We've landed an online garden brand that wants its own robotic lawn mower, about 30,000 a year. Their customers have lawns of up to 1,000 m², won't bury a boundary wire and won't pay a fitter, so it has to find its way by satellite positioning and a camera and go back to its dock to charge. I want that lawn cut within a day, 3 hours' mowing per charge, a cut at least 200 mm wide, and the height set from the phone anywhere from 25 to 60 mm. Slopes to 40%. It lives outside in sun and rain and gets hosed down, so IPX5. The dock is a later job and will be made to suit the mower.

Safety goes by IEC 60335-2-107. Press stop, or lift it at either end, and the blades must stand within 2 seconds. It will hit walls (allow 300 N at the front), get kicked in the side (100 N), have a foot pushed at whatever screens the blades (50 N) and catch roots at the cutter (100 N).

It ships fully built in one carton with the battery inside, and it must stay dead until the customer wakes it. Keep it under 15 kg and within 700 x 470 x 330 mm. Returns would kill us, so a scuffed or cracked outside must never mean a leak, and buyers should change blades with one hand tool. It's a mid-priced product: cost matters, but not more than returns. The maker is a plastics moulder with a hand assembly line. They can't paint plastic, and all metal parts come from outside.

## Design

## What the lawn and the carton ask

I size for 13 kg, or 128 N. On a 40% slope (21.8°) the pull is 128 × 0.37 = 47 N. Allowing a tenth of the weight for rolling in grass makes it 60 N. A hit on a wall at 0.5 m/s leaves ½ × 13 × 0.5² = 1.6 J to absorb. A 220 mm cut at that speed covers about 1,190 m² in three hours before overlap, so two charges a day leave ample room for turns.

The carton matters as much as the lawn. Nothing may stick out far, and the cosmetic skin must not be the watertight one.

## Four choices that set the layout

| Question | Taken | Weighed against | Why the other loses |
|---|---|---|---|
| Which end drives | two 240 mm wheels in front, one 80 mm caster at the tail | driven rear wheels, casters in front | It grips better uphill, but small wheels would meet every edge first. At a 20 mm edge an 80 mm wheel needs a push of 1.7 times its load. |
| Cutter | disc with three swinging blades | rigid steel bar, 220 × 40 × 2 mm | At 2,200 rpm the bar holds about 15 J. A 2.4 g blade holds under 1 J and folds back from a root. |
| Height setting | motor and disc rise together | raising the chassis on its wheels | That lifts most of the mower's 128 N instead of under 20 N, and makes both wheel drives move. |
| Body | sealed tub and lid inside a loose shell | one sealed outer body | A cracked panel would then be a leak. |

The loose shell also senses lifting. It rests on four rubber mounts and rises 5 mm before it takes the chassis along.

## Driving and climbing

Each wheel has a bought 42 mm gear motor rated at 6 N m and 40 rpm. The slope needs 60 × 0.12 / 2 = 3.6 N m per wheel. The two motors lie end to end with 68 mm between them, and so largely set the width.

A 6901 bearing in the motor mount carries the 12 mm shaft, 29 mm inboard of the wheel's middle. Three times the standing load, 135 N, bends the shaft there to 23 MPa.

Grip is tighter than torque. I estimate the centre of mass 112 mm behind the axle and 144 mm high. Nose-up at 40%, about half the weight stays on the driven wheels, so they need a friction coefficient of 0.72, and more with the caster's drag. That is why the tread has two staggered rows of twelve lugs.

## Cutting, and changing its height

The disc sits directly on a bought 70 W motor, so there is no belt. The motor stands in a cup that slides on two 8 mm rods. A stepper with a Tr8 × 2 screw moves it 25 mm either way from 45 mm. The thread's lead angle is about 5°, so it holds without a brake. A rubber boot with one rolling fold closes the gap between cup and tub.

A root pushing 100 N at the guard acts 115 mm below the bushes: 11.5 N m over two rods. Even if one end of a rod takes nearly all its share, that is about 6 N m, or 120 MPa. The lever is the same at every height, because the guard travels with the cup.

A fixed fence runs round the sides and tail, 32 mm above the ground. Its wall stands 34 mm outside the cutter's guard at the sides.

## Hitting things, and stopping

The bumper slides back 12 mm on two pins. Its springs rise from 21 to 190 N and take (21 + 190) / 2 × 0.012 = 1.3 J. The braked wheels must take the rest. Beyond that, two bosses land on the guide tubes. At 300 N each has about 50 mm² of contact, or 3 MPa.

Magnets and Hall sensors report the bumper, shell, caster and stop button. The shell's and the button's magnets act through the lid, so neither needs a hole in the sealed room. The caster's stem drops 10 mm when the tail is lifted.

## Pieces, and how they are made

At 30,000 a year moulds suit nearly everything, and they are the maker's own trade. Without paint, each colour is its own moulding.

| Pieces | Material | Process | What it asks of the shape |
|---|---|---|---|
| Shell, covers, bumper, wheel caps, stop button | ASA, for sun | injection moulding | 2.2 to 3 mm walls, draft, covers screwed from inside |
| Tub, wheels, lift bridge, cutter guard, disc | PP-GF30 | injection moulding | ribs, rounded inside corners; slides for the tub's side openings |
| Lid, slot liner, camera face | PC-ABS | injection moulding | even walls |
| Motor mounts, motor cup, front carrier | PA6-GF30 | injection moulding; bearing and bush seats machined | stock left in the seats |
| Fence, side guards, skid plate | PP, which gives before it cracks | injection moulding | gussets beside the notches; drain holes in the plate |
| Treads; bumper strip | TPU; TPE | overmoulding; injection moulding | keys; barbed pegs |
| Caster housing and fork | zinc | die casting, drilled, powder coated | cored holes |
| Wheel and disc hubs | sintered stainless steel | pressing and sintering | straight bores with two flats |
| Blades | stainless steel 420 | stamping, hardening, grinding | flat, 0.6 mm |
| Pins, caster stem and axle | stainless steel 304 | cold heading | rolled grooves and threads |
| Boot | EPDM | rubber moulding | one fold, a bead at each rim |

Bought parts include the motors, a 21.6 V 10 Ah pack, camera, computer module, antennas, bearings, seals, bumper sensors and key switch.

## Keeping water out and leads whole

A 4.5 mm foam cord is squeezed to 3 mm under the lid by 14 screws. Each wheel drive plugs into the tub's side with an O-ring and has a lip seal on its shaft. The leads to the shell and the front carrier pass through push-in seals, and a membrane vent evens the pressure.

The cutter's lead has a loop for its 50 mm of travel. The two leads to the shell have slack for 100 mm of lift, and a sealed coupler each.

## Building and mending it

The tub takes the drives, then the lift, boards, battery, front carrier and bumper. Lid and shell follow. Skid plate, fence, caster, cutter, side guards and wheels come last. Nearly everything enters straight.

Each blade hangs on one screw with a 2.5 mm hex socket, reached from below. To reach the battery, side guards, disc, cutter guard and fence come off, then four nuts, the shell and the lid. That makes it a workshop job.

## Check against the brief

- **1,000 m² in a day:** met by calculation with two charges and a little over 10 Ah / 5 A = 2 h between them.
- **3 hours:** met with a new pack if the average draw is 63 W (216 Wh / 63 W = 3.4 h); that average is to be tested. Aged to 80%, the pack lasts 2.7 h, so the draw must fall below 58 W or the pack grow.
- **Cut width and height:** met, 220 mm and 20 to 70 mm.
- **40% slope:** torque met; grip on wet grass to be tested. Below 0.72, the lugs must get deeper or weight move forward.
- **Size:** met, about 621 × 420 × 294 mm.
- **Mass:** met on the 13 kg estimate.
- **IPX5:** to be tested. The keypad board lies outside the sealed room and needs potting, which isn't in the model yet.
- **Sun:** to be tested. Camera face, camera window, lamp lens, slot liner, treads, bumper strip, fence and side guards aren't ASA and need UV-stabilised grades; the sealed tub's heat has to be measured.
- **Blades stopped in 2 s:** to be tested. A braking torque of 0.3 N m would stop 0.0026 kg m² in that time; the disc's web has about 0.0005.
- **IEC 60335-2-107:** missed at the front, the rest to be tested. The front and underside are open, and the comb turns stones away but not fingers. Before release, a fixed grille under the tub's front floor must keep a child's hand and foot from the blades, which can sink to 20 mm and so below its edge. Its gaps, its height above the ground and its distance ahead of the blades have to be worked out with the standard's probes, and may cost a clean cut in tall grass. The model doesn't have this grille yet.
- **300 N at the front:** met at the stops (a blow at the bumper's end puts 430 N on one, or 9 MPa; ASA yields near 40); the bumper and the front carrier behind it are to be tested.
- **100 N kick, 50 N foot:** to be tested. I estimate that the foot's 50 N bends the fence by 7 mm below a side guard.
- **100 N root:** met in rods (304 yields at about 210 MPa) and bushes (340 N on 8 × 10 mm is 4 MPa, of some 20 allowed); the cup, the rods' sockets and the comb's teeth are to be tested.
- **Guidance, docking and setting by phone:** provided for; to be tested on lawns. The source of the RTK corrections, dock or network, has to be settled.
- **Dead in the carton:** met. With the key out, controller and motors have no supply.
- **No leak from a damaged outside:** met for shell, covers and bumper, by the separate tub and lid, except at the unpotted keypad board. A crack in the tub's own underside would let water in, so a separate skid plate takes the knocks below the front floor, at the cost of one more moulding and about 0.1 kg. Between its screws the plate's floor can bend by 7 mm before it touches the tub, but its rim by only 1 mm, and a knock at a screw goes straight into the tub. Behind it the raised cutter leaves no room for a plate, and the fence and the cutter's guard, which hang lower, must take them. Knocks on the plate, and on the tub behind it, are to be tested.
- **Carton drops:** to be tested. The stop button is the highest point, so packing must bear on the shoulders. The 216 Wh pack ships as dangerous goods and needs its UN 38.3 report.
- **Blades with one tool:** met.
- **No painted plastic:** met.
- **Cost:** not costed; parts and moulds must be priced before release.

Two limits stay open until the brand accepts them or asks for a change. The cut ends 100 mm inside each flank, so walls keep a strip of long grass. The caster needs about 65 N of pull at a square 20 mm edge, so higher kerbs will stop it.

design.py (build123d, millimetres) builds the pieces and their assembly, and ends with product, the parts list, where each made piece names the folder of its shop programs. Its other words: bodies: what moves as one, the first standing still; joins: how the copies of a body hold; joints: a tree, each at 0 in the pose drawn; holds_by: the pair that keeps a setting, or hand, or load; lifted: off the floor for this move; stops: copies that meet at the end of a range; couples: gears, screws, belts and cables; rolls: how it runs on the floor; springs: their two ends; cables: drawn only; order: each copy with the way it comes from, and how far; show: about six seconds of the product at work; along: threaded on before the wire is fixed; slings: cloth or cord fast to two bodies; yearly: how many are made in a year; spec: the ratings, loads, sizes and flows of such a product; drives: what moves each axis; unit: two parts of one bought reducer or screw. Part 1 of 4:

FILE: design.py
"""Robotic lawn mower with driven front wheels, satellite and camera guidance, and a powered cutting height."""
import functools
import math

from build123d import *

# x runs to the mower's left, y to its tail; the origin lies on the ground under the middle of the drive axle.

# ---------------------------------------------------------------- sculpted skin
# Each net gives the left half of a body as rows of (x, y, z), from the middle plane out and down to the floor.
# A blend rounds a row's or a column's crease over that length; None makes it flow.
SKIN_FLOOR = 30  # the bodies stand on this level, and are trimmed above it
HULL = (  # the top: channel, spine and shoulders
    ((0, -143, 30), (30, -143, 30), (76, -143, 30), (88, -154, 30), (106, -154, 30), (126, -148, 30), (146, -139, 30), (166, -129, 30), (172, -118, 30)),
    ((0, -139, 146), (30, -139, 146), (76, -139, 146), (88, -150, 146), (106, -150, 146), (126, -144, 146), (146, -135, 144), (165, -125, 140), (172, -110, 30)),
    ((0, -93, 216), (30, -93, 216), (54, -93, 216), (68, -101, 226), (86, -99, 224), (119, -88, 223), (140, -79, 221), (168, -64, 210), (173, -62, 30)),
    ((0, -40, 240), (30, -40, 240), (48, -40, 240), (63, -40, 251), (83, -40, 249), (119, -36, 243), (140, -33, 239), (168, -29, 228), (173, -29, 30)),
    ((0, 3, 249), (30, 3, 249), (48, 3, 249), (62, 3, 260), (82, 3, 258), (119, 3, 253), (140, 3, 248), (168, 3, 236), (173, 3, 30)),
    ((0, 15, 260), (30, 15, 260), (53, 15, 259), (61, 15, 262.5), (82, 15, 260.5), (119, 15, 255.5), (140, 15, 250.5), (168, 15, 238.5), (173, 15, 30)),
    ((0, 70, 272), (30, 70, 272), (54, 66, 270), (60, 68, 274), (81, 68, 272), (118, 62, 265), (140, 58, 259), (172, 54, 244), (176, 54, 30)),
    ((0, 107, 276), (32, 107, 276), (48, 94, 274), (54, 98, 278), (80, 97, 276), (117, 92, 268.5), (140, 86, 262), (178, 80, 242), (181, 80, 30)),
    ((0, 113, 280), (34, 113, 280), (50, 102, 279), (57, 106, 279), (80, 107, 277), (117, 102, 269.5), (140, 96, 263), (179, 90, 241), (182, 90, 30)),
    ((0, 158, 284), (30, 158, 284), (48, 158, 283), (62, 158, 282), (92, 162, 278), (116, 150, 271), (141, 136, 262), (180, 124, 234), (183, 124, 30)),
    ((0, 185, 285), (30, 185, 285), (48, 185, 284), (62, 185, 283), (88, 185, 280), (107, 181, 266), (123, 177, 262), (184, 172, 226), (186, 172, 30)),
    ((0, 235, 285), (30, 235, 285), (48, 235, 284), (62, 235, 283), (85, 238, 280), (102, 238, 266), (115, 238, 262), (174, 228, 223), (176, 228, 30)),
    ((0, 262, 285), (26, 275, 285), (44, 290, 284), (58, 298, 283), (78, 305, 280), (91, 312, 267), (102, 314, 262), (136, 304, 228), (138, 305, 30)),
    ((0, 270, 285), (16, 285, 285), (28, 300, 284), (40, 310, 283), (54, 322, 280), (68, 344, 267), (86, 372, 259), (88, 388, 228), (89, 390, 30)),
    ((0, 275, 285), (6, 286, 285), (11, 300, 284), (16, 310, 283), (22, 322, 280), (28, 346, 267), (36, 376, 260), (38, 418, 228), (38, 420, 30)),
    ((0, 280, 285), (0, 286, 285), (0, 300, 284), (0, 310, 283), (0, 322, 280), (0, 346, 267), (0, 376, 260), (0, 418, 228), (0, 420, 30)),
)
HULL_ROW_BLENDS = (0, 14, None, 3, 3, None, 3, 3, 7, 7, None, None, None, None)
HULL_COLUMN_BLENDS = (None, 4, 4, 6, 6, 7, 6)
FLANK = (  # the nose with its ledge, the arch over the wheel, the side and the tail
    ((0, -173, 30), (72, -173, 30), (135, -170, 30), (162, -163, 30), (170, -160, 30), (203, -144, 30), (209, -136, 30), (210, -133, 30), (211, -130, 30), (212, -127, 30)),
    ((0, -170, 145), (72, -170, 145), (135, -167, 145), (162, -160, 145), (170, -157, 145), (200, -142, 143), (206, -134, 125), (208, -130, 100), (210, -126, 75), (212, -120, 30)),
    ((0, -143, 155), (72, -143, 155), (135, -137, 159), (162, -132, 160), (169, -134, 195), (199, -122, 188), (205, -116, 160), (207, -112, 125), (210, -108, 85), (212, -104, 30)),
    ((0, -115, 160), (72, -115, 160), (135, -108, 166), (162, -105, 167), (168, -103, 246), (198, -96, 240), (204, -90, 195), (206, -88, 150), (209, -86, 100), (211, -84, 30)),
    ((0, -32, 166), (72, -32, 166), (135, -32, 168), (161, -32, 170), (168, -32, 269), (198, -29, 264), (204, -29, 205), (206, -29, 160), (208, -29, 110), (210, -29, 30)),
    ((0, 45, 170), (72, 45, 170), (130, 45, 172), (160, 45, 174), (167, 45, 282), (197, 50, 274), (202, 50, 205), (204, 50, 160), (206, 50, 115), (208, 50, 30)),
    ((0, 104, 174), (66, 104, 174), (124, 104, 176), (157, 104, 178), (164, 104, 265), (196, 100, 250), (200, 100, 184), (202, 100, 172), (204, 100, 140), (207, 100, 30)),
    ((0, 140, 176), (60, 140, 176), (105, 140, 178), (126, 140, 182), (138, 144, 263), (195, 130, 231), (198, 130, 180), (200, 130, 176), (202, 130, 146), (205, 130, 30)),
    ((0, 162, 182), (60, 162, 182), (105, 162, 186), (130, 162, 192), (148, 164, 244), (192, 160, 231), (195, 160, 185), (197, 160, 181), (199, 160, 150), (202, 160, 30)),
    ((0, 190, 190), (60, 190, 190), (110, 190, 194), (140, 190, 204), (164, 190, 235), (189, 192, 232), (191, 192, 190), (193, 192, 186), (195, 192, 154), (197, 192, 30)),
    ((0, 212, 190), (60, 212, 190), (110, 212, 194), (138, 212, 202), (160, 208, 217), (186, 212, 215), (187, 213, 192), (189, 214, 188), (190, 214, 157), (192, 215, 30)),
    ((0, 240, 190), (55, 245, 190), (100, 250, 194), (124, 254, 202), (144, 258, 219), (167, 264, 217), (168, 265, 197), (170, 266, 193), (171, 266, 163), (173, 267, 30)),
    ((0, 262, 190), (45, 275, 190), (80, 290, 194), (100, 298, 202), (118, 304, 221), (141, 313, 219), (142, 314, 201), (143, 315, 197), (144, 315, 168), (146, 316, 30)),
    ((0, 285, 190), (28, 315, 190), (50, 345, 194), (64, 362, 202), (76, 376, 222), (93, 394, 220), (94, 395, 204), (95, 396, 200), (96, 397, 172), (97, 399, 30)),
    ((0, 295, 190), (12, 325, 190), (22, 360, 194), (28, 385, 202), (34, 402, 222), (41, 426, 220), (41, 427, 204), (42, 429, 200), (42, 430, 172), (43, 433, 30)),
    ((0, 300, 190), (0, 325, 190), (0, 360, 194), (0, 385, 202), (0, 402, 222), (0, 426, 220), (0, 427, 204), (0, 429, 200), (0, 430, 172), (0, 433, 30)),
)
FLANK_ROW_BLENDS = (9, None, 14, None, 22, 8, 3, 4, 4, 4, None, None, None, None)
FLANK_COLUMN_BLENDS = (None, None, 0, 6, 5, 0, 0, 0)
BUMPER_BACK = -90  # the bumper's net has y for height, and z runs forward from this y
BUMPER = (
    ((0, 54, 30), (0, 56, 90), (0, 62, 96), (0, 86, 96), (0, 91, 86), (0, 92.5, 76), (0, 94, 30)),
    ((72, 54, 30), (72, 56, 90), (72, 62, 96), (72, 86, 96), (72, 91, 86), (72, 92.5, 76), (72, 94, 30)),
    ((125, 54, 30), (125, 56, 87), (125, 62, 93), (125, 86, 93), (125, 91, 83), (125, 92.5, 73), (125, 94, 30)),
    ((136, 54, 30), (136, 56, 85), (136, 62, 91), (136, 86, 91), (136, 95, 77), (136, 105, 73), (136, 106.5, 30)),
    ((172, 54, 30), (172, 56, 74), (172, 62, 80), (172, 86, 80), (172, 95, 67), (172, 105, 63), (172, 106.5, 30)),
    ((203, 54, 30), (203, 56, 52), (204, 62, 57), (204, 86, 57), (203, 95, 52), (202, 105, 50), (202, 106.5, 30)),
    ((208, 54, 30), (209, 57, 30), (210, 62, 30), (210, 86, 30), (209, 95, 30), (208, 103, 30), (207, 106.5, 30)),
)
BUMPER_ROW_BLENDS = (None, 3, 3, None, 4)
BUMPER_COLUMN_BLENDS = (4, 3, 3, 3, 3)

# ---------------------------------------------------------------- sizes
WALL, PANEL, TRIM_WALL = 3, 2.2, 2.5  # structure, covers, small mouldings
DRAFT, CORE_DRAFT = 1, 0.6
SHUT_DRAFT, WINDOW_DRAFT = 3, 5  # edges along which the halves of a mould shut on each other: at the rim, and in windows
CORNER_R, ROOT_R, TIGHT_R = WALL / 2, WALL / 4, 0.5  # inside corners: between walls, at the roots of ribs, and where a screw's head or a neighbour leaves no more room
LEAD_IN, PRESS, GLUE_GAP = 0.4, 0.08, 0.25  # chamfer at the mouth of a seat; by how much a seat is tight, or loose
SEAM = 0.4
FAR = 500  # reach of a cut that goes through everything
# thread-forming screws of 4 and 2.9 mm: boss, pilot hole, clearance hole
BOSS, PILOT, CLEAR = 8.5, 3.3, 4.5
SMALL_BOSS, SMALL_PILOT, SMALL_CLEAR = 6.2, 2.4, 3.4
PILOT_DEPTH, SMALL_DEPTH = 12, 9

# shell and covers; outlines are corners (a, b, radius) of the left half
UNDER_COVERS = PANEL + 0.3  # the shell lies this far inside the covers' outer face
WELL_X, GAP_END = 154, 95  # the wheel well begins here; the arch is open at the top as far back as this
WHEEL_OPENING = ((-131, 0, 0), (-128, 135, 60), (-113, 194, 50), (-88, 231, 40), (-28, 250, 120), (44, 254, 55), (90, 220, 70), (120, 172, 60), (128, 130, 60), (136, 0, 0))
NOSE_EDGE = ((0, 94.5), (124, 94.5), (135, 107.5), (FAR, 107.5))  # (x, z)
SKIRT_EDGE = ((0, 0, 0), (FAR, 0, 0), (FAR, 146, 0), (335, 138, 150), (225, 112, 100), (0, 108, 0))  # (y, z)
SLOT_W, SLOT_H, SLOT_Z, NOSE_Y = 116, 37, 117.5, -170
LINER_WALL, LINER_DEPTH, LINER_EAR = 2, 13, (70, -159, 132)
SPINE = ((110, -175, 0), (109, -127, 4), (85, -98, 8), (81, 95, 900), (74, 200, 900), (72, 304, 42))
HOOD_BASE, HOOD_BACK = ((130, 87.5), (218, 61), (258, 60)), -79.4  # (z, x) of its sides, which cross the channel's steep walls bluntly; its rear edge
PANEL_FOOT, PANEL_TAIL = ((100, 176), (170, 168)), ((0, 371), (28, 371), (83, 366))  # lower front edge (x, z); rear edge (x, y)
PANEL_END = ((347, 215), (352, 233), (367.5, 259))  # the rear edge goes on down the steep side, (y, z)
PANEL_LAND = ((141, 146, 0), (144, 152, 12), (160.5, 161.5, 5), (160, 177, 30), (165.5, 191, 15), (180, 203.5, 0), (180, 146, 0))  # behind the arch its edge ends in a land, not in a feather
HATCH_LINE = ((70, -82, 0), (119, -60, 6), (117, 79, 6), (70, 98, 0))
GROOVE_W, GROOVE_DEPTH = 1.2, 0.5
GILL, GILLS, GILL_PITCH, GILL_DEPTH = ((128, 173, 0), (141, 175, 0), (155, 154, 0), (142, 152, 0)), 5, (24, 3.3), 0.25  # slanted facets behind each wheel, (y, z)
DOME_Y, DOME_SIZE, DOME_R, DOME_TOP = 188, (120, 118), 46, 292
HOOD_FRONT, HOOD_FLOOR = -138, 140
HOOD_FOOT, HOOD_ROOF = ((66, HOOD_FRONT, 5), (62, -82, 12)), ((41, HOOD_FRONT, 5), (53, -91, 12))
HOOD_TOP, HOOD_FALL = 248, 13  # the roof's height at the front, and its fall to the rear in degrees
# screw seats of the covers, (x, y, z)
PANEL_SEATS = ((102, -45, 229), (130, 62, 248), (150, 205, 222), (106, 290, 248))
SPINE_SEATS = ((28, -45, 222), (30, 60, 256), (64, 132, 267), (56, 284, 270))
HOOD_SEAT, CAMERA_WAY = (32, -114, 226), ((18, 20), 5, (0, -94))
MOUNTS, MOUNT_D, MOUNT_H, MOUNT_STUD, MOUNT_WASHER, MOUNT_WELL = ((130, -86), (138, 262)), 15, 15, 15, 0.8, 12.5  # rubber mounts between tub and shell
SHELL_LIFT, SLEEVE_D, SLEEVE_PLAY = 5, 6, 0.5  # picked up anywhere, the shell rises on four sleeves before it takes the chassis along
SHELL_SENSOR_Y, SHELL_MAGNET_Z = -56, 199  # the field at the sensors under the lid then falls from 20 to 9 mT, and 15 stops the blades
BUTTON_Y, BUTTON_SIZE, BUTTON_R, BUTTON_TOP = 275, (68, 38), 10, 294
BUTTON_DISH = (9, 0.5)  # the panel in its top: distance from the edge, and depth
BUTTON_SEAT, BUTTON_FLOOR, BUTTON_TRAVEL, BUTTON_STOP, BUTTON_SPRING_X = 277, 260, 5, 271, 22
BUTTON_SLOT, CHEEK_L, CHEEK_TOP = (26, 12.2), 18, 268  # two cheeks beside the slot guide the button's posts, so that it cannot cock when pressed at its front or rear edge
BUTTON_ROCK, BUTTON_DRAFT = 1.5, 2  # pressed at one end, the button rocks: that end's peg goes on so far past the travel, and the cap's draft keeps it free in its collar

# camera pod; these pieces have y for height and z forward
FACE_OUTLINE = ((54, 166, 8), (57.5, 196, 30), (40, 247.5, 7))
FACE_PROFILE = ((160, 120, 0), (165, 144, 3), (181, 151, 2), (183, 157.6, 2), (230, 167.6, 4), (245.5, 163, 3), (252, 120, 0))  # (height, forward)
EYE_Z, EYE_OUT, EYE_TILT = 207, 162.7, 12
BEZEL_SIZE, BEZEL_R, BEZEL_W = (96, 42), 17, 3
CAMERA_SIZE, LENS_PITCH = (62, 30), 19
LAMP_Z, LAMP_SIZE = 238.5, (60, 7)
WINDOW_GATE, LAMP_GATE, GATE_ROOM = (20, 1.2), (4, 0.8), 0.7  # width and depth of the gates, whose vestiges lie in pockets of the face
CHIN_RIBS, CHIN_PITCH = 12, 7
FACE_SCREW, CAMERA_SCREW, CAMERA_SEAT = (46, 190), (38, 209), 147

# bumper
BUMPER_EDGE = ((0, 69), (120, 66), (170, 55), (194, 42), (199, 31), (FAR, 31))  # its rear edge, (x, forward)
BUMPER_END = ((58, 35), (100, 48))  # its ends follow the wheels, and clear them at full swing, (height, forward)
STRIP_Y, STRIP_H, STRIP_END, STRIP_T = 74, 23, 202, 3.2
STRIP_PEGS, PEG_D, PEG_BARB = ((25, 93), (75, 92.5), (140, 86.5), (178, 71.5)), 5, 0.5  # (x, where the bumper's wall ends)
BUMPER_PIN, BUMPER_TRAVEL, PIN_D, GUIDE_TUBE, PIN_THREAD = (106, 76), 12, 8, (15, 27), 11
PIN_L = GUIDE_TUBE[1] + BUMPER_TRAVEL
BUMPER_RIBS, BUMPER_BOSS = ((0, 77), (42, 77), (158, 64)), 13.6  # (x, forward)
GUIDE_SLOT, GUIDE_FLARE = (PIN_D + 0.6, PIN_D + 0.2), (0.8, 1.8)  # the bumper swings when one end is struck; lifted, it swings up and takes the shell along
PIN_HEAD, PIN_SOCKET, PIN_BLANK, PIN_RELIEF = ((0, -4), (6.6, -4), (7, -3.6), (7, 0)), (5, 3), 5.35, (4.4, 2.5)  # the relief is DIN 76-B
BUMPER_SPRING, BUTTON_SPRING = (19, 2, 28), (10, 0.8)  # outside, wire and fitted length
CARRIER_BACK = 113  # the front carrier's rear face, ahead of the axle
CARRIER_SCREWS, CONTACT_AT = ((72, 139), (89, 96)), (28, 141)  # each pair of screws points at its pin
CARRIER = ((119, 63, 9), (119, 92, 8), (89, 147, 8))  # its outer edge, (x, height)
CONTACT_W, CONTACT_T, CONTACT_FOOT, CONTACT_CORNER, CONTACT_HOLES = 10, 0.5, (5, 8), 1, ((0, 3.1), (-4.6, 2))
CONTACT_BENDS = ((80, 1.5, 26), (35, 3, 7))  # angle, inside radius and the straight that follows
BUMPER_MAGNET, BUMPER_MAGNET_Z = (87.5, 76), 41  # a magnet at each end stands beside its sensor, and leaves it when the bumper gives
SENSOR_AT, SENSOR_Z, SENSOR_SIZE, SENSOR_HOLES, SENSOR_LEAD_D = (75.5, 76), 132.5, (10, 24, 4), ((0, -8.5), (0, 8.5)), 2.8

# drive wheels; z runs outward from the tread's inner face
AXLE_Z, WHEEL_D, WHEEL_W, WHEEL_X = 120, 240, 40, 168
TREAD_R, RIM_R, LUGS, LUG_L = 111.5, 106.5, 12, 17
STAR_ARMS, STAR_TURN = 5, 5
STAR_OUTER, STAR_INNER = ((66, 25, 4), (100, 20, 13)), ((46, 17, 2), (92, 14, 8))  # one arm's corners
CAP_Z, WEB_Z = 37, 19
HOOK_R, HOOK_W, BARB = 60, 8, 0.7
TRIM_PEG_R, TRIM_PEG_D = 96, 3
# gear motor, mount and hub; z runs outward from the gearbox's face
MOTOR_FACE, GEAR_D, GEAR_L, DRIVE_MOTOR_L, GEAR_PCD, GEAR_PILOT = 154, 42, 58, 62, 36, 2
SHAFT_D, SHAFT_FLAT, BEARING_OD, BEARING_W, LIP_SEAL_OD, LIP_SEAL_W = 12, 5, 24, 6, 22, 7
BEARING_SEAT = BEARING_OD - 0.06
SPIGOT_D, MOUNT_SCREW, NOSE_L, ORING_CORD, ORING_SEAT = 48, (31, 18), 17, 2.5, 3.4
HUB_Z, HUB_FACE, HUB_FLANGE, HUB_PCD = NOSE_L + 1, WHEEL_X + WEB_Z - MOTOR_FACE, (46, 6), 36
HUB_BODY, HUB_PILOT, PILOT_H = 22, 20, 2.5
HUB_PLAY = (0.06, 0.14)  # of a sintered hub on its shaft: on the round, and across the flats

# tub and lid
TUB = ((102, -102, 9), (104, -54, 8), (143, -50, 9), (143, 200, 30), (105, 262, 40), (82, 335, 40), (46, 398, 25))
FRONT_FLOOR, REAR_FLOOR, STEP_Y, RIM_Z, RIM_OUT = 85, 112, 41, 160, 6.2
CORD_D, GROOVE = 4.5, (1, -4.2, 3)  # the lid's seal, squeezed by a third; its groove's inner and outer edge and depth
EAR_Z = RIM_Z - GROOVE[2]
EARS = (((96, -97, 0), (141, -97, 9), (141, -45, 0), (96, -45, 0)), ((110, 222, 0), (149, 252, 8), (149, 273, 9), (90, 277, 0)))
LID_SCREWS = ((45, -113.5, 90), (107.5, -107.5, 135), (148.5, -55.5, 135), (154.5, 56, 180), (154.5, 180, 180), (104.5, 302, 197), (30, 409.5, 270))  # x, y, way to the wall
LID_TOP, LID_ROOF_R, TURRET_TOP = 196, 18, 254
TURRET = ((90, 105, 14), (90, 240, 20), (56, 298, 16))
PACK_SIZE, CELL_D, CELL_PITCH, PACK_HOLDERS = (140, 48, 78), 21.5, 22.5, (8, 12)  # twelve 21700 cells, which lie along y
PACK_Y, PACK_Z, PACK_PLAY, CRADLE_TOP = 292, 119, 0.5, 139  # behind the cutter, it leaves seven tenths of the weight on the drive wheels
PACK_TOP, PACK_LEAD_AT = PACK_Z + PACK_SIZE[1], (56, PACK_Y - PACK_SIZE[2] / 2 + PACK_HOLDERS[1] / 2)
PACK_LEADS = ((2.4, 3, "red rubber"), (0, 1.4, "white rubber"), (-2.4, 3, "black rubber"))  # plus, thermistor and minus: place, diameter, colour
PAD_SIZE, PAD_R, PAD_GAP = (120, 24, 6), 4, 4
STRAP_W, STRAP_FOOT, STRAP_SCREW = 28, 127, 82
SWITCH_Z, SWITCH_D, SWITCH_L, SWITCH_TURN = 131, 12, 19, 90  # the key switch in the tub's rear wall, under the tail
CAMERA_PORT, KEYPAD_PORT, VENT_AT, PORT_D = (-52, -66), (112, 70), (-100, 60), 12
FRONT_PORT = (84, 120)  # one on each side of the tub's front wall, (x, z)
COUPLER_AT, COUPLER_D, COUPLER_L, COUPLER_JAWS = (52, 10), 12, 50, 12.6  # sealed plugs that part the shell's two leads; they lie on the lid
MOTOR_LEAD_D, SIGNAL_D, CHARGE_D = 5, 3.5, 2.2  # motor cable; screened signal cable; charging wire
LEAD_SLOTS, LEAD_Z = ((-93, 272), (-134.5, 163)), 148  # slots in two ribs of each side hold the leads of caster and key switch
FRONT_LEADS = ((1.6, 1.9, CHARGE_D), (-1.6, 1.9, CHARGE_D), (0, -1.7, SENSOR_LEAD_D))
ANTENNA_D, ANTENNA_H, ANTENNA_SCREW, COAX_Y = 70, 22, 24, DOME_Y - 18
WIFI_AT, WIFI_SIZE = (-95, 10), (15, 40, 1)
# boards: size, places of the screws, place in the mower
BOARD_T, BOARD_HOLE = 1.6, 3.2
MAIN_SIZE, MAIN_HOLES, MAIN_AT = (230, 68), [(x, y) for x in (-109, 0, 109) for y in (-28, 28)], (0, 82, 128)
VISION_SIZE, VISION_HOLES, VISION_AT = (100, 70), [(x, y) for x in (-45, 45) for y in (-30, 30)], (0, 30, 184)
RTK_SIZE, RTK_HOLES, RTK_AT = (70, 44), [(x, y) for x in (-30, 30) for y in (-17, 17)], (0, 136, 242)
HALL_SIZE, HALL_HOLES, HALL_PITCH = (44, 20), [(-17, 0), (17, 0)], 10
KEYPAD_SIZE, KEYPAD_HOLES, KEYPAD_AT, KEYPAD_WELL, KEYPAD_WAY = (72, 22), [(-20, 0), (20, 0)], (0, 90, 264.5), (116, 28), (50, 90)
KEYS, KEY_PAD = ((0, -3), (-10, -3), (-31, -3)), (7, 9, 7)  # start, the guard that tells a puddle from a finger, and standby; conductive foam carries each up to the spine
UNDER_LID = 9.6  # from the lid's outer face to the back of a Hall board
BUTTON_FOOT = TURRET_TOP + 1 + BUTTON_TRAVEL  # the button's magnets give 12 mT at rest and 30 pressed; the drives run only between 7 and 18
# middles of the sockets on their boards
MAIN_PLUGS = {"left drive": (88, -24), "battery": (58, -24), "switch": (45, -27), "charge": (36, -27), "shell": (24, -27), "left bumper": (12, -27), "right bumper": (-10, -27), "vision": (-22, -27), "right drive": (-88, -24),
              "height": (84, 27), "lift": (62, 27), "keypad": (41, 27), "rtk": (20, 27), "cutter": (-48, 24), "stop": (-74, 27), "caster": (-92, 27)}
VISION_PLUGS = {"camera": (0, 31), "main": (-22, -12), "wifi": (-38, 14)}
RTK_PLUGS = {"main": (14, 15), "antenna": (0, -16)}
HALL_PLUG, KEYPAD_PLUG = (0, 6), (32, 0)
HEAT_PLATE, HEAT_PLATE_Z, THERMAL_PAD = (220, 30, 4), 122, (190, 26, 2.5)
HEAT_PEGS, HEAT_PEG_D, HEAT_HOLE = [(-102, 0), (102, 0)], 4, 4.5
COVER_FOOT, COVER_TOP, COVER_SCREW, GRIP_Z = 127, 156, 128, 168
COMPUTER_SIZE, COMPUTER_AT = (40, 40, 12), (16, -6)
MAGNET_D, MAGNET_H = 8, 3

# cutter and lift, drawn at a cutting height of 45; x and y are measured from the cutter's axis
CUTTER_Y, CUT_HEIGHT, LIFT, CUT_D = 164, 45, 25, 220
BLADES, BLADE_SIZE, BLADE_TIP, BLADE_BEVEL, BLADE_PIVOT = 3, (35, 18, 0.6), 22, 15, 5.5
BLADE_R, BLADE_HOLE, BLADE_CORNER = CUT_D / 2 - BLADE_TIP, BLADE_PIVOT + 0.3, 1
DISC_R, DISC_Z, DISC_PCD, DISC_PILOT = 100, CUT_HEIGHT + 1.2, 28, 14
SPINDLE_D, SPINDLE_FLAT = 8, 3
DISC_HUB_Z, DISC_HUB_FLANGE, DISC_HUB_BODY = 55, (38, 5), (18, 14)
BLADE_INSERT, BUMPER_INSERT = (4, 5.6, 8), (6, 8, 12.7)  # heat-set inserts: thread, the hole that they are made for, and length
GUARD_R, GUARD_TOP, GUARD_FOOT, GUARD_PCD, COMB_GAPS, COMB_PITCH = 119.5, 66, 42, 52, 19, 8
CUP_R, CUP_FLOOR, ARM_Z, OPENING_R, COLLAR_TOP = 36, 78, 152, 45.8, 119
ARM = ((30, -24, 10), (71, 16, 9), (62, 68, 9))
CUTTER_MOTOR_D, CUTTER_MOTOR_L, CUTTER_PCD, CUTTER_PILOT = 57, 65, 38, 16
BOOT_T, BOOT_GAP, BOOT_PCD, BOOT_SCREWS, RING_T = 1.2, 1, 118, 6, 2.5
BEAD_H, BEAD_GAP, BEADS = 3.2, 2.5, ((31.2, 33.6), (50.6, 53.4))  # a bead at each rim of the boot, squeezed by a fifth: inner and outer radius
BOOT_TOP, BOOT_ROLL = 131, 3.4  # its one fold rolls between the cup and the tub's collar, and stands 12.5 higher or lower at the ends of the lift
BOOT_FOLD = ((32, CUP_FLOOR - BOOT_GAP / 2), (37, CUP_FLOOR - BOOT_GAP / 2), (37.9, BOOT_TOP), (44.8, BOOT_TOP), (45.1, REAR_FLOOR - BOOT_GAP / 2), (52, REAR_FLOOR - BOOT_GAP / 2))
ROD_AT, ROD_D, ROD_FOOT, BUSH_L, BUSH_FLANGE = (56, 26), 8, REAR_FLOOR + WALL + 2, 10, 1
GUIDE_L, LEAD_Y, LEAD_D, LEAD_L, LEAD_PITCH, BRIDGE_Z, BRIDGE_FOOT = 26, 54, 8, 90, 2, 212, 127
ROD_L, ROD_PLAY, ROD_CHAMFER, GUIDE_BORE = BRIDGE_Z - ROD_FOOT - 0.4, 0.04, 0.5, ROD_D + 2
ROD_SOCKET = ROD_D + 0.2  # the rods float in their sockets, and line up with the bushes
BRIDGE_SCREWS, HEIGHT_SENSOR = ((90, 24), (90, 66)), (46, 56)
HEIGHT_MAGNET_Z, HEIGHT_BOARD_Z = BRIDGE_Z - LIFT - 1, BRIDGE_Z + WALL + 2
NEMA_SIDE, NEMA_HOLES, NEMA_PILOT, NEMA_L = 42.3, 31, 22, 34  # NEMA 17 face
NUT_FLANGE, NUT_BARREL, NUT_PCD = (22, 3.5), (10.2, 11.5), 16

# caster; x and y are measured from its stem
CASTER_Y, CASTER_D, CASTER_W, TRAIL, DROP = 356, 80, 30, 25, 10
STEM_D, STEM_TOP, FORK_CROWN, FORK_TOP, FORK_GAP, FORK_LEG = 10, 158, 84, 101, 36, 4.4
CASTER_AXLE_D, AXLE_SEAT, AXLE_L, FORK_BORE, FORK_EYE = 5.98, 21.9, 48, 9.9, 6.1  # the ground axle slides through the fork and both bearings
CASTER_BEARING, CASTER_HUB, CASTER_SPACER = (19, 6), 29, (6.2, 9, 4)  # two sealed 626 bearings
HOUSING_Z, HOUSING_L, CASTER_BUSH_L, CASTER_SCREW, POCKET_SIZE, POCKET_TOP = 104, 36, 7, (34, 11), (50, 30), 160
HOUSING_BORE, CLIP_Z, CASTER_BOARD_Z = STEM_D + 2, HOUSING_Z + HOUSING_L + BUSH_FLANGE + DROP, POCKET_TOP + WALL + 2

# side guards behind the wheels; x from the guard's inner edge, y from its middle
SIDE_GUARD_AT, SIDE_GUARD_Z = (123, 163), (62, 72, 100)  # its foot, ledge and top
SIDE_GUARD = ((0, -36, 6), (75, -36, 12), (77, 24, 30), (56, 44, 12), (0, 44, 6))
SIDE_TRIM_H, SIDE_TRIM_FROM = 20, 42
SIDE_POSTS, SIDE_TOWER = ((10, -22), (10, 22)), (15, 10)

# skid plate under the tub's front floor: the outline of its rim, its underside, screws and drain holes
SKID_PLATE, SKID_Z = ((95, -95, 14), (97, -47, 6), (136, -43, 14), (136, 34, 14)), 75
SKID_SCREWS, SKID_DRAINS = ((72, -79), (28, 18), (105, 18)), ((30, -78), (66, 18), (116, -24))

# fixed fence round the sides and the tail, which keeps hands and feet from the cutter and passes a step of 30
FENCE, FENCE_FRONT, FENCE_FOOT, FENCE_LEDGE = ((156, 30, 0), (156, 228, 50), (45, 428, 68)), 54, 32, 3.5
FENCE_WINDOW = ((116, 20, 0), (116, 212, 20), (76, 264, 20), (46, 330, 20), (46, 382, 8))  # in its top flange
FENCE_SCREWS, FENCE_Z = ((125, 111), (90, 263), (55, 360)), REAR_FLOOR - TRIM_WALL
FENCE_NOTCH, FENCE_NOTCH_R = (52, 102), 6
FENCE_GUSSETS, FENCE_GUSSET_FOOT = (((156, 115), (117, 101.5)), ((156, 219), (85, 257))), 45  # from each edge of a side guard's notch past the nearest screw


def blended(points, blends):
    """The control points of a chain of quadratic arcs that follows the points and rounds their corners."""
    chain = [points[0]]
    for k, blend in enumerate((*blends, 0), 1):
        here = points[k]
        before, after = (here + (p - here) * (0.5 if blend is None else min(blend / (p - here).length, 0.4) if blend else 0)
                         for p in (points[k - 1], points[min(k + 1, len(points) - 1)]))
        if blend is not None or k == 1 or blends[k - 2] is not None:
            chain += [(chain[-1] + before) / 2, before]
        if blend != 0:
            chain += [here, after]
    return chain


def sunk(net, depth):
    """The net moved inward by depth; points on the middle plane and on the floor stay on them."""
    net = [[Vector(p) for p in row] for row in net]
    last_row, last_column = len(net) - 1, len(net[0]) - 1
    cells = {(i, j): (net[i + 1][j + 1] - net[i][j]).cross(net[i][j + 1] - net[i + 1][j]).normalized() for i in range(last_row) for j in range(last_column)}
    inward = -math.copysign(1, sum(n.Z for n in cells.values()))
    inner = []
    for i, row in enumerate(net):
        inner.append([])
        for j, p in enumerate(row):
            normals = [cells[key] * inward for key in ((i - 1, j - 1), (i - 1, j), (i, j - 1), (i, j)) if key in cells]
            step = Vector()
            for _ in range(12):
                step += sum((n * (depth - step.dot(n)) for n in normals), Vector()) / len(normals)
                step = Vector(step.X * (p.X > 0), step.Y, step.Z * (p.Z > SKIN_FLOOR))
            inner[-1].append(p + step)
    return inner


def sculpted(net, row_blends, column_blends, depth=0.0):
    """The half body under a net, depth inside it, closed on the middle plane and on the floor."""
    rows = [blended(row, column_blends) for row in sunk(net, depth)]
    columns = [blended(column, row_blends) for column in zip(*rows)]
    faces = [Face.make_bezier_surface([column[i:i + 3] for column in columns[j:j + 3]]) for j in range(0, len(columns) - 1, 2) for i in range(0, len(columns[0]) - 1, 2)]
    sides = (columns[0], columns[-1], [column[0] for column in columns], [column[-1] for column in columns])
    border = [side[k:k + 3] for side in sides for k in range(0, len(side) - 1, 2)]
    middle = [arc for arc in border if all(abs(p.X) < 1e-6 for p in arc)]
    floor = [arc for arc in border if all(abs(p.Z - SKIN_FLOOR) < 1e-6 for p in arc)]
    ends = sorted((p for arc in floor for p in arc if abs(p.X) < 1e-6), key=lambda p: p.Y)
    for arcs in (middle, floor):
        faces.append(Face(Wire([Edge.make_line(ends[0], ends[-1]), *(Edge.make_bezier(*arc) for arc in arcs)])))
    return Solid(Shell(faces))


@functools.cache
def hull(depth):
    return sculpted(HULL, HULL_ROW_BLENDS, HULL_COLUMN_BLENDS, depth)


@functools.cache
def flank(depth):
    return sculpted(FLANK, FLANK_ROW_BLENDS, FLANK_COLUMN_BLENDS, depth)


@functools.cache
def bumper_body(depth):
    return sculpted(BUMPER, BUMPER_ROW_BLENDS, BUMPER_COLUMN_BLENDS, depth)


# ---------------------------------------------------------------- features that many pieces share
LOW = (Align.CENTER, Align.CENTER, Align.MIN)
SECTION_X, SECTION_Y = Plane.YZ, Plane.XZ


def lean(height, draft=DRAFT):
    return abs(height) * math.tan(math.radians(draft))


def both(points):
    """The points and their mirror images."""
    return [(side * x, *rest) for x, *rest in points for side in (1, -1)]


def whole(half):
    """The corners of a symmetric outline, from those of its left half."""
    return [*half, *((-x, *rest) for x, *rest in reversed(half))]


def oblong(size, radius, at=(0, 0)):
    return [(at[0] + a * size[0] / 2, at[1] + b * size[1] / 2, radius) for a, b in ((1, -1), (1, 1), (-1, 1), (-1, -1))]


def ring_of(radius, count, start=0):
    return [(radius * math.cos(a), radius * math.sin(a)) for a in (math.radians(start + 360 * k / count) for k in range(count))]


def outline(corners, inset=0.0, z=0.0):
    """A flat face with the corners (x, y, radius), moved in by inset."""
    points = [Vector(x, y, z) for x, y, _ in corners]
    hand = math.copysign(1, sum(a.cross(b).Z for a, b in zip(points, points[1:] + points[:1])))
    bends = []
    for k, (point, (_, _, radius)) in enumerate(zip(points, corners)):
        come, go = (point - points[k - 1]).normalized(), (points[(k + 1) % len(points)] - point).normalized()
        n1, n2 = (Vector(-way.Y, way.X) * hand for way in (come, go))
        mitre, convex = (n1 + n2) / (1 + n1.dot(n2)), math.copysign(1, come.cross(go).Z * hand)
        radius = max(radius - convex * inset, 0.5) * convex if radius else 0
        centre = point + mitre * (inset + radius)
        bends.append([centre - n * radius for n in (n1, mitre.normalized(), n2)])
    edges = []
    for before, bend in zip(bends[-1:] + bends, bends):
        edges.append(Edge.make_line(before[2], bend[0]))
        if (bend[2] - bend[0]).length > 1e-6:
            edges.append(Edge.make_three_point_arc(*bend))
    return Face(Wire(edges))


def drafted(corners, *levels):
    """A solid with that outline through the levels (z, inset)."""
    return Solid.make_loft([outline(corners, inset, z).outer_wire() for z, inset in levels], ruled=True)


def prism(corners, start, end, plane=Plane.XY, inset=0.0):
    return Solid.extrude(plane * outline(corners, inset, start), plane.z_dir * (end - start))


def sharp(points):
    return [(a, b, 0) for a, b in points]


def posts(points, d, start, end, draft=DRAFT, mode=Mode.ADD):
    """Round posts that are d across at start and widen by the draft toward end; a point with a third number starts that much higher."""
    solids = []
    for x, y, *rise in points:
        foot = Plane((x, y, start + sum(rise)), z_dir=(0, 0, end - start))
        solids.append(Solid.make_cone(d / 2, d / 2 + lean(end - start, draft), abs(end - start), foot) if draft else Solid.make_cylinder(d / 2, abs(end - start), foot))
    add(solids, mode=mode)


def holes(points, d, start, end):
    posts(points, d, start, end, 0, Mode.SUBTRACT)


def pilots(points, mouth, floor, small=False):
    """Drafted holes for thread-forming screws, each with a lead-in."""
    d = SMALL_PILOT if small else PILOT
    posts(points, d, mouth, floor, -CORE_DRAFT, Mode.SUBTRACT)
    posts(points, d + 0.8, mouth, mouth + math.copysign(0.6, floor - mouth), -45, Mode.SUBTRACT)


def seats(points, d, mouth, floor):
    """Straight seats, each with a lead-in."""
    holes(points, d, mouth, floor)
    posts(points, d + 2 * LEAD_IN, mouth, mouth + math.copysign(LEAD_IN, floor - mouth), -45, Mode.SUBTRACT)


def bosses(points, tip, root, small=False):
    """Screw bosses that stand on a wall at root, cored down to it."""
    way = math.copysign(1, root - tip)
    posts(points, SMALL_BOSS if small else BOSS, tip, root + way, CORE_DRAFT)
    pilots(points, tip, tip + way * max(abs(root - tip), SMALL_DEPTH if small else PILOT_DEPTH), small)


def sockets(points, mouth, wall, small=False):
    """Closed bosses behind a wall, for screws that come from below; they leave the wall tight."""
    floor = mouth + (SMALL_DEPTH if small else PILOT_DEPTH)
    posts(points, SMALL_BOSS if small else BOSS, floor + WALL, wall - 1)
    pilots(points, mouth, floor, small)


def magnet_posts(points, tip, root):
    """Hollow posts with a magnet's seat in their tip."""
    way = math.copysign(1, root - tip)
    posts(points, MAGNET_D + 3.4, tip, root + way, CORE_DRAFT)
    posts(points, MAGNET_D - 0.8, tip, root, -CORE_DRAFT, Mode.SUBTRACT)
    seats(points, MAGNET_D + GLUE_GAP, tip, tip + way * MAGNET_H)


def moved(points, by):
    return [(x + by[0], y + by[1]) for x, y in points]


def round_about(solid, count, start=0):
    return [Rot(0, 0, start + 360 * k / count) * solid for k in range(count)]


def rib(a, b, root, tip, thick=2.0):
    """A drafted rib from a to b."""
    run = Vector(b) - Vector(a)
    corners = sharp([(0, -thick / 2), (run.length, -thick / 2), (run.length, thick / 2), (0, thick / 2)])
    return Plane(Vector(a), x_dir=run, z_dir=(0, 0, 1)).location * drafted(corners, (root, 0), (tip, lean(tip - root, 0.7)))


def inside_corners(part, *levels):
    """The edges at which two faces meet in a sharp inside corner; with levels, only those that lie at these heights."""
    beside = {}
    for face in part.faces():
        for edge in face.edges():
            if not levels or any(abs((edge @ 0).Z - z) + abs((edge @ 0.5).Z - z) < 1e-4 for z in levels):
                beside.setdefault(edge, []).append((face.normal_at(edge @ 0.5), edge % 0.5))
    return ShapeList(edge for edge, ((normal, way), *others) in beside.items() if others and normal.cross(others[0][0]).dot(way) < -0.5)


def lying_on(face):
    return lambda edge: face.is_inside(edge @ 0.5)


def turned(profile, mode=Mode.ADD):
    """A body of revolution about z from its profile (radius, z)."""
    revolve(SECTION_Y * outline([(*p, 0)[:3] for p in profile]), Axis.Z, mode=mode)


# ---------------------------------------------------------------- shell and covers
@functools.cache
def top_skin(depth):
    """The hull, less the gaps over the wheels."""
    slant = lean(FAR / 2, WINDOW_DRAFT)
    return hull(depth) - prism(sharp([(-FAR, 0), (GAP_END - slant, 0), (GAP_END + slant, FAR), (-FAR, FAR)]), WELL_X, FAR, SECTION_X)


def cover_bosses(points):
    """The bosses of a cover, to be taken out of the room under it."""
    with BuildPart() as tubes:
        posts(points, SMALL_BOSS, 0, 40)
        pilots(points, 0, 40, small=True)
    return tubes.part


def spring_pegs(points, tip, root):
    """Hollow pegs that keep the stop button's springs in place, and meet when it has rocked to one side"""
    posts(points, 7.4, tip, root + math.copysign(1, root - tip))
    posts(points, 4.4, tip, root, -DRAFT, Mode.SUBTRACT)


def make_shell():
    screws, mounts = (*PANEL_SEATS, *SPINE_SEATS), [(x, y, EAR_Z + MOUNT_H) for x, y in MOUNTS]
    well = oblong(BUTTON_SIZE, BUTTON_R, (0, BUTTON_Y))
    slot, cheeks = oblong(BUTTON_SLOT, 3, (0, BUTTON_Y)), oblong((CHEEK_L, BUTTON_SLOT[1] + 2 * TRIM_WALL), 1, (0, BUTTON_Y))
    key_well, key_floor, key_screws = oblong(KEYPAD_WELL, 4, KEYPAD_AT), KEYPAD_AT[2] - 2, moved(KEYPAD_HOLES[1:], KEYPAD_AT)
    left = Solid.make_box(FAR, 2 * FAR, FAR, Plane((0, -FAR, SKIN_FLOOR)))
    gills = [prism([(y + k * GILL_PITCH[0], z + k * GILL_PITCH[1], r) for y, z, r in GILL], WELL_X, FAR, SECTION_X) - flank(GILL_DEPTH) for k in range(GILLS)]
    with BuildPart() as lift_post:
        magnet_posts([(HALL_PITCH / 2, SHELL_SENSOR_Y)], SHELL_MAGNET_Z, HOOD_TOP)
    with BuildPart() as room:
        add([top_skin(UNDER_COVERS + WALL), flank(WALL)])
        add(lift_post.part, mode=Mode.SUBTRACT)
        posts(screws, 9 + 2 * TRIM_WALL, -TRIM_WALL, 50, mode=Mode.SUBTRACT)
        posts(mounts, MOUNT_WELL + 2 * WALL, 0, 110, 1.5, Mode.SUBTRACT)
        add(drafted(well, (BUTTON_FLOOR - WALL, -4.5 - WALL), (BUTTON_TOP, -5.5 - WALL)), mode=Mode.SUBTRACT)
        add(drafted(key_well, (key_floor - TRIM_WALL, -TRIM_WALL), (BUTTON_TOP, -1 - TRIM_WALL)), mode=Mode.SUBTRACT)
        posts([HOOD_SEAT], 7.5, -TRIM_WALL, -70)
        posts([LINER_EAR], SMALL_BOSS, 0, 40, mode=Mode.SUBTRACT)
        posts([LINER_EAR], SMALL_PILOT, 0, 12, -CORE_DRAFT)
    with BuildPart() as shell:
        add([top_skin(UNDER_COVERS), flank(0)])
        # wells and towers for the screws of the covers and the mounts
        posts(screws, 9, 0, 50, mode=Mode.SUBTRACT)
        posts(mounts, MOUNT_WELL, WALL, 110, 1.5, Mode.SUBTRACT)
        add(drafted(well, (BUTTON_FLOOR, -4.5), (BUTTON_TOP, -5.5)), mode=Mode.SUBTRACT)
        add(drafted(key_well, (key_floor, 0), (BUTTON_TOP, -1)), mode=Mode.SUBTRACT)  # touch keys lie under the spine's sunken panel
        posts([HOOD_SEAT], 7.5 + 2 * TRIM_WALL, 0, -70)
        add(room.part, mode=Mode.SUBTRACT)
        add(drafted(cheeks, (BUTTON_FLOOR - 1, -ROOT_R - 1), (BUTTON_FLOOR + ROOT_R, 0), (CHEEK_TOP, lean(CHEEK_TOP - BUTTON_FLOOR))))
        add(left, mode=Mode.INTERSECT)
        holes((*screws, HOOD_SEAT), SMALL_CLEAR, -WALL, 1)
        holes(mounts, SLEEVE_D + SLEEVE_PLAY, -1, WALL + 1)
        add(gills, mode=Mode.SUBTRACT)
        posts(key_screws, SMALL_BOSS, KEYPAD_AT[2] - SMALL_DEPTH, key_floor - 1)
        bosses(key_screws, KEYPAD_AT[2], key_floor, small=True)
        holes([KEYPAD_WAY], COUPLER_D + 1, key_floor - TRIM_WALL, key_floor)  # passes the coupler on the keypad's lead
        add(drafted(oblong(*CAMERA_WAY), (LID_TOP - 15, 0), (HOOD_TOP, -2)), mode=Mode.SUBTRACT)
        posts([(0, DOME_Y)], ANTENNA_D + 5, TURRET_TOP, DOME_TOP, 3, Mode.SUBTRACT)
        spring_pegs([(BUTTON_SPRING_X, BUTTON_Y)], BUTTON_STOP, BUTTON_FLOOR)
        add(drafted(slot, (BUTTON_FLOOR - WALL, 0), (CHEEK_TOP - 1, -lean(CHEEK_TOP - BUTTON_FLOOR + WALL)), (CHEEK_TOP, -1)), mode=Mode.SUBTRACT)  # lets the button's magnets pass, and drains its well at both ends
        # wheel opening, lower edge and the notch for the slot's liner
        add(prism(WHEEL_OPENING, WELL_X, FAR, SECTION_X), mode=Mode.SUBTRACT)
        add(prism(SKIRT_EDGE, -1, FAR, SECTION_X), mode=Mode.SUBTRACT)
        add(prism(sharp([(-1, 0), (-1, NOSE_EDGE[0][1]), *NOSE_EDGE[1:], (FAR, 0)]), 0, FAR, SECTION_Y), mode=Mode.SUBTRACT)
        add(prism(liner_outline(0), -NOSE_Y - 8, FAR, SECTION_Y, -SEAM), mode=Mode.SUBTRACT)
        mirror(about=Plane.YZ)
    return shell.part


def make_left_panel():
    (x0, z0), (x1, z1) = PANEL_FOOT
    groove = prism(HATCH_LINE, 0, FAR, inset=-GROOVE_W / 2) - prism(HATCH_LINE, 0, FAR, inset=GROOVE_W / 2) - hull(GROOVE_DEPTH)
    (_, foot), *_, (_, top) = PANEL_END
    corner = PANEL_TAIL[-1][0] + 0.5
    end = prism(sharp([*PANEL_END, (FAR, top), (FAR, foot)]), 0, FAR, SECTION_X) & prism(sharp([(corner - lean(top, 10), 0), (corner + 1, top + 1), (FAR, top + 1), (FAR, 0)]), -FAR, FAR, SECTION_Y)
    with BuildPart() as panel:
        add(top_skin(0))
        add(top_skin(PANEL) - cover_bosses(PANEL_SEATS), mode=Mode.SUBTRACT)
        add(flank(-SEAM), mode=Mode.SUBTRACT)
        add(prism(whole(SPINE), 0, FAR, inset=-SEAM), mode=Mode.SUBTRACT)
        add(prism(sharp([(x0, 0), (x0, z0), (x1, z1), (x1, 0)]), 0, FAR, SECTION_Y), mode=Mode.SUBTRACT)
        add(prism(sharp([(-1, 0), (SEAM / 2, 0), (SEAM / 2, PANEL_TAIL[0][1]), *PANEL_TAIL[1:], (FAR, PANEL_TAIL[-1][1]), (FAR, FAR), (-1, FAR)]), 0, FAR), mode=Mode.SUBTRACT)
        add([end, prism(PANEL_LAND, 0, FAR), groove], mode=Mode.SUBTRACT)
    return panel.part


def make_right_panel():
    with BuildPart() as panel:
        add(make_left_panel())
        mirror(about=Plane.YZ, mode=Mode.REPLACE)
    return panel.part


def dome(depth):
    with BuildPart() as solid:
        add(drafted(oblong(DOME_SIZE, DOME_R, (0, DOME_Y)), (DOME_TOP - 18, 1.4 * depth - 6), (DOME_TOP - depth, 10 + 0.5 * depth)))
        fillet(solid.edges().group_by(Axis.Z)[-1], 6 - depth)
    return solid.part


def hood_base(gap):
    """The block within the line on which the hood meets the spine."""
    plan = lambda z, x: whole([(x, SPINE[0][1], 0), (x, HOOD_BACK - lean(z - HOOD_BASE[0][0], CORE_DRAFT), 6)])
    return Solid.make_loft([outline(plan(z, x), -gap, z).outer_wire() for z, x in HOOD_BASE], ruled=True)


def make_spine_cover():
    button = oblong(BUTTON_SIZE, BUTTON_R, (0, BUTTON_Y))
    with BuildPart() as room:
        add([top_skin(PANEL), dome(PANEL)])
        add(cover_bosses(SPINE_SEATS), mode=Mode.SUBTRACT)
        add(drafted(button, (BUTTON_SEAT, -SEAM - PANEL), (BUTTON_TOP, -0.8 - PANEL)), mode=Mode.SUBTRACT)  # collar that guides the button
    with BuildPart() as spine:
        add([top_skin(0), dome(0)])
        add(room.part, mode=Mode.SUBTRACT)
        add(prism([(0, SPINE[0][1], 0), *SPINE, (0, SPINE[-1][1], 0)], SKIN_FLOOR + 1, FAR), mode=Mode.INTERSECT)
        add(flank(-SEAM), mode=Mode.SUBTRACT)
        add(hood_base(SEAM), mode=Mode.SUBTRACT)
        add(drafted(button, (BUTTON_SEAT - 1, -0.35), (BUTTON_TOP, -0.6)), mode=Mode.SUBTRACT)
        mirror(about=Plane.YZ)
    return spine.part


def hood(depth):
    """The hood's outside, or the room in it; only the room's front wall has draft."""
    roof = Location((0, HOOD_FRONT, HOOD_TOP), (-HOOD_FALL, 0, 0))
    edge = lambda down: whole([(x, down * math.tan(math.radians(HOOD_FALL)) * (y == HOOD_FRONT) + y - HOOD_FRONT + 0.9 * (bool(depth) and y == HOOD_FRONT), r) for x, y, r in HOOD_ROOF])
    rounding = ((4.6, depth), (1.4 + 0.7 * depth, 1.2 + 0.7 * depth), (depth, 4.4))
    with BuildPart() as solid:
        loft([outline(whole(HOOD_FOOT), depth, HOOD_FLOOR), *(roof * outline(edge(down), inset, -down) for down, inset in rounding)], ruled=True)
    return solid.part

def make_camera_hood():
    with BuildPart() as cover:
        add([top_skin(0), hood(0)])
        add(top_skin(PANEL) + hood(PANEL) - cover_bosses([HOOD_SEAT]), mode=Mode.SUBTRACT)
        add(hood_base(0), mode=Mode.INTERSECT)
        add(prism(oblong((FAR, FAR), 0, (FAR / 2, 0)), 0, FAR), mode=Mode.INTERSECT)
        add(flank(-SEAM), mode=Mode.SUBTRACT)
        mirror(about=Plane.YZ)
        with BuildSketch(SECTION_Y.offset(-HOOD_FRONT)):  # holes for the face's screws and the camera's plug
            with Locations(*both([FACE_SCREW])):
                Circle(SMALL_CLEAR / 2)
            with Locations((0, EYE_Z + 8)):
                RectangleRounded(26, 18, 4)
        extrude(amount=-4, mode=Mode.SUBTRACT)
    return cover.part


def make_stop_button():
    cap, roof, over_cheek = oblong(BUTTON_SIZE, BUTTON_R), BUTTON_TOP - TRIM_WALL, BUTTON_SLOT[1] / 2 + WALL
    with BuildPart() as button:
        add(drafted(cap, (BUTTON_SEAT, 0), (BUTTON_TOP, lean(BUTTON_TOP - BUTTON_SEAT, BUTTON_DRAFT))))
        fillet(button.edges().group_by(Axis.Z)[-1], 4.5)
        add(drafted(cap, (BUTTON_TOP - BUTTON_DISH[1], BUTTON_DISH[0] + 0.5), (BUTTON_TOP, BUTTON_DISH[0])), mode=Mode.SUBTRACT)
        add(prism(cap, BUTTON_SEAT - 2, BUTTON_SEAT, inset=-3))  # flange that keeps it under the spine
        add(drafted(cap, (BUTTON_SEAT - 2, TRIM_WALL), (roof - 2, TRIM_WALL + 0.4), (roof, TRIM_WALL + 2.4)), mode=Mode.SUBTRACT)
        add([rib((x, -over_cheek), (x, over_cheek), roof + 1, CHEEK_TOP + BUTTON_TRAVEL) for x in (HALL_PITCH / 2, -HALL_PITCH / 2)])  # they end its travel on the cheeks, beside the magnets
        magnet_posts(both([(HALL_PITCH / 2, 0)]), BUTTON_FOOT, roof)
        spring_pegs(both([(BUTTON_SPRING_X, 0)]), BUTTON_STOP + BUTTON_TRAVEL + BUTTON_ROCK, roof)
    return button.part


def liner_outline(foot=NOSE_EDGE[0][1]):
    side, top = SLOT_W / 2 + LINER_WALL, SLOT_Z + SLOT_H / 2 + LINER_WALL
    return whole([(side + 0.3 + lean(top - foot, SHUT_DRAFT), foot, 0), (side + 0.3, top, 6)])


def make_slot_liner():
    front, mouth = -NOSE_Y + 0.8, oblong((SLOT_W, SLOT_H), 4, (0, SLOT_Z))
    back, flange, (ear_x, ear_y, ear_z) = front - LINER_DEPTH, front - 5.2, LINER_EAR
    with BuildPart() as liner:
        add(drafted(liner_outline(), (flange, 0), (front, 0.1)))
        add(drafted(liner_outline(), (back, 0.2), (flange, 0)))
        add(drafted(oblong((FAR, 20), 0, (0, SLOT_Z - SLOT_H / 2 - LINER_WALL - 10)), (back, -0.2), (flange + 2.6, 0)), mode=Mode.SUBTRACT)
        add(prism(whole([(ear_x + 7, 116, 3), (ear_x + 7, ear_z + 8, 3)]), flange - 2, flange))  # flange behind the nose
        add(drafted(mouth, (back, 0.2), (front - 1.2, 0), (front, -1.2)), mode=Mode.SUBTRACT)
        for x in (ear_x, -ear_x):  # slotted ears
            add(drafted(oblong((12, TRIM_WALL), 0, (x, ear_z - TRIM_WALL / 2)), (-ear_y - 4, 0.06), (flange - 1, -0.04)))
            add(prism([(x - 1.6, ear_y - 1.6, 1.5), (x + 1.6, ear_y - 1.6, 1.5), (x + 1.9, ear_y + 5, 0), (x - 1.9, ear_y + 5, 0)], ear_z - WALL, ear_z + 1, Plane((0, 0, 0), (1, 0, 0), (0, 1, 0))), mode=Mode.SUBTRACT)
    return liner.part


# ---------------------------------------------------------------- camera pod
EYE = Location((0, EYE_Z, EYE_OUT), (EYE_TILT, 0, 0))
PROFILE_PLANE = Plane((0, 0, 0), (0, 1, 0), (1, 0, 0))


def face_body(depth):
    back = -HOOD_FRONT - bool(depth)
    return drafted(whole(FACE_OUTLINE), (back, depth), (back + 3, 1.1 * depth), (back + 34, depth + 5)) & prism(FACE_PROFILE, -FAR, FAR, PROFILE_PLANE, depth)


def make_camera_face():
    with BuildPart() as room:
        add(face_body(PANEL))
        fillet(room.edges().filter_by(lambda edge: min((edge @ 0).Z, (edge @ 1).Z) > 4 - HOOD_FRONT), ROOT_R)  # round the back of the front wall
        posts(both([FACE_SCREW]), SMALL_BOSS, -HOOD_FRONT, EYE_OUT + 5, mode=Mode.SUBTRACT)
        posts(both([CAMERA_SCREW]), SMALL_BOSS, CAMERA_SEAT, EYE_OUT + 5, mode=Mode.SUBTRACT)
    with BuildPart() as face:
        add(face_body(0))
        add([drafted(oblong((2.6, 16), 0, (CHIN_PITCH * (k - (CHIN_RIBS - 1) / 2), 175.5)), (144, 0), (156, 0.4)) & prism(sharp([(167.8, 144.6), (168.5, 150), (182.9, 155.6), (182.9, 151)]), -FAR, FAR, PROFILE_PLANE) for k in range(CHIN_RIBS)])
        add(room.part, mode=Mode.SUBTRACT)
        add(prism(oblong((16, 8), 0, (0, FACE_OUTLINE[0][1])), -HOOD_FRONT, 1 - HOOD_FRONT), mode=Mode.SUBTRACT)  # drain
        pilots(both([FACE_SCREW]), -HOOD_FRONT, -HOOD_FRONT + 16, small=True)
        pilots(both([CAMERA_SCREW]), CAMERA_SEAT, CAMERA_SEAT + 13, small=True)
        add(drafted(oblong(CAMERA_SIZE, 4, (0, EYE_Z)), (150, -0.5), (172, -1)), mode=Mode.SUBTRACT)
        add(drafted(oblong(LAMP_SIZE, 2, (0, LAMP_Z)), (158, -0.1), (170, -0.3)), mode=Mode.SUBTRACT)
        # pockets for the gates' vestiges: under the window's lower rim, and behind the lamp's lower edge
        add(EYE * drafted(oblong((WINDOW_GATE[0] + 1, WINDOW_GATE[1] + 0.4), 0, (0, BEZEL_W - 0.5 - BEZEL_SIZE[1] / 2)), (-GATE_ROOM, 0), (GATE_ROOM, -GATE_ROOM)), mode=Mode.SUBTRACT)
        add(drafted(oblong((LAMP_GATE[0] + 2 * GATE_ROOM, 2 * GATE_ROOM), 0, (0, LAMP_Z - LAMP_SIZE[1] / 2)), (158, -0.3), (165.7, 0)), mode=Mode.SUBTRACT)
    return face.part


def make_camera_bezel():
    rim = oblong(BEZEL_SIZE, BEZEL_R)
    with BuildPart() as bezel:
        add(drafted(rim, (0, 0), (2.4, 0.1), (3, 0.7)))
        add(drafted(rim, (0, BEZEL_W - 1.3), (1.8, BEZEL_W - 1.2)), mode=Mode.SUBTRACT)  # rebate that holds the window
        add(drafted(rim, (0, BEZEL_W + 0.1), (3, BEZEL_W - 0.1)), mode=Mode.SUBTRACT)
    return bezel.part


def make_camera_window():
    with BuildPart() as window:
        add(drafted(oblong(BEZEL_SIZE, BEZEL_R), (0, BEZEL_W - 1.1), (1.8, BEZEL_W - 1)))
    return window.part


def make_lamp_lens():
    bar = oblong(LAMP_SIZE, 2, (0, LAMP_Z))
    with BuildPart() as lens:
        add(drafted(bar, (158, -0.1), (170, 0.1)))
        add(prism(FACE_PROFILE, -FAR, FAR, PROFILE_PLANE), mode=Mode.INTERSECT)
        add(prism(FACE_PROFILE, -FAR, FAR, PROFILE_PLANE, PANEL), mode=Mode.SUBTRACT)
    return lens.part


# ---------------------------------------------------------------- bumper
PIN_SEAT = CARRIER_BACK + PIN_L + BUMPER_BACK  # where the guide pins bear on the bumper
SPRING_SEAT = PIN_SEAT - BUMPER_TRAVEL + BUMPER_SPRING[2]


def make_bumper():
    _, insert_hole, insert_l = BUMPER_INSERT
    round_the_posts = prism(oblong((40, 18), 0, ((BUMPER_PIN[0] + BUMPER_MAGNET[0]) / 2, BUMPER_PIN[1])), 0, FAR)  # boss and magnet post stand out behind the rear edge
    with BuildPart() as magnet_post:
        magnet_posts([BUMPER_MAGNET], BUMPER_MAGNET_Z, 100)
    with BuildPart() as room:
        add(bumper_body(WALL))
        # the boss of a guide pin's insert centres the spring, and its whole end face is the stop; the spring stands on four ribs
        posts([BUMPER_PIN], BUMPER_BOSS, PIN_SEAT, 100, CORE_DRAFT, Mode.SUBTRACT)
        add([rib(*moved(ends, BUMPER_PIN), 100, SPRING_SEAT, 2.6) for ends in (((-10.5, 0), (10.5, 0)), ((0, -BUMPER_PIN[1]), (0, BUMPER_PIN[1])))], mode=Mode.SUBTRACT)
        add([magnet_post.part, *(rib((x, 0), (x, 2 * STRIP_Y), 100, tip, 1.8) for x, tip in BUMPER_RIBS)], mode=Mode.SUBTRACT)
        posts([BUMPER_PIN], insert_hole - PRESS, PIN_SEAT, PIN_SEAT + insert_l, 0)
        posts([BUMPER_PIN], insert_hole - 0.3, PIN_SEAT, 91, -CORE_DRAFT)
    with BuildPart() as bumper:
        add(bumper_body(0))
        add(room.part, mode=Mode.SUBTRACT)
        add(prism(sharp([(-1, 0), (-1, BUMPER_EDGE[0][1]), *BUMPER_EDGE[1:], (FAR, 0)]), -FAR, FAR, SECTION_Y) - round_the_posts, mode=Mode.SUBTRACT)
        add(prism(sharp([(0, 0), (0, BUMPER_END[0][1]), *BUMPER_END, (FAR, BUMPER_END[1][1]), (FAR, 0)]), -1, FAR, PROFILE_PLANE), mode=Mode.SUBTRACT)
        holes([(x, STRIP_Y) for x, _ in STRIP_PEGS], PEG_D, 60, 100)
        mirror(about=Plane.YZ)
    return bumper.part
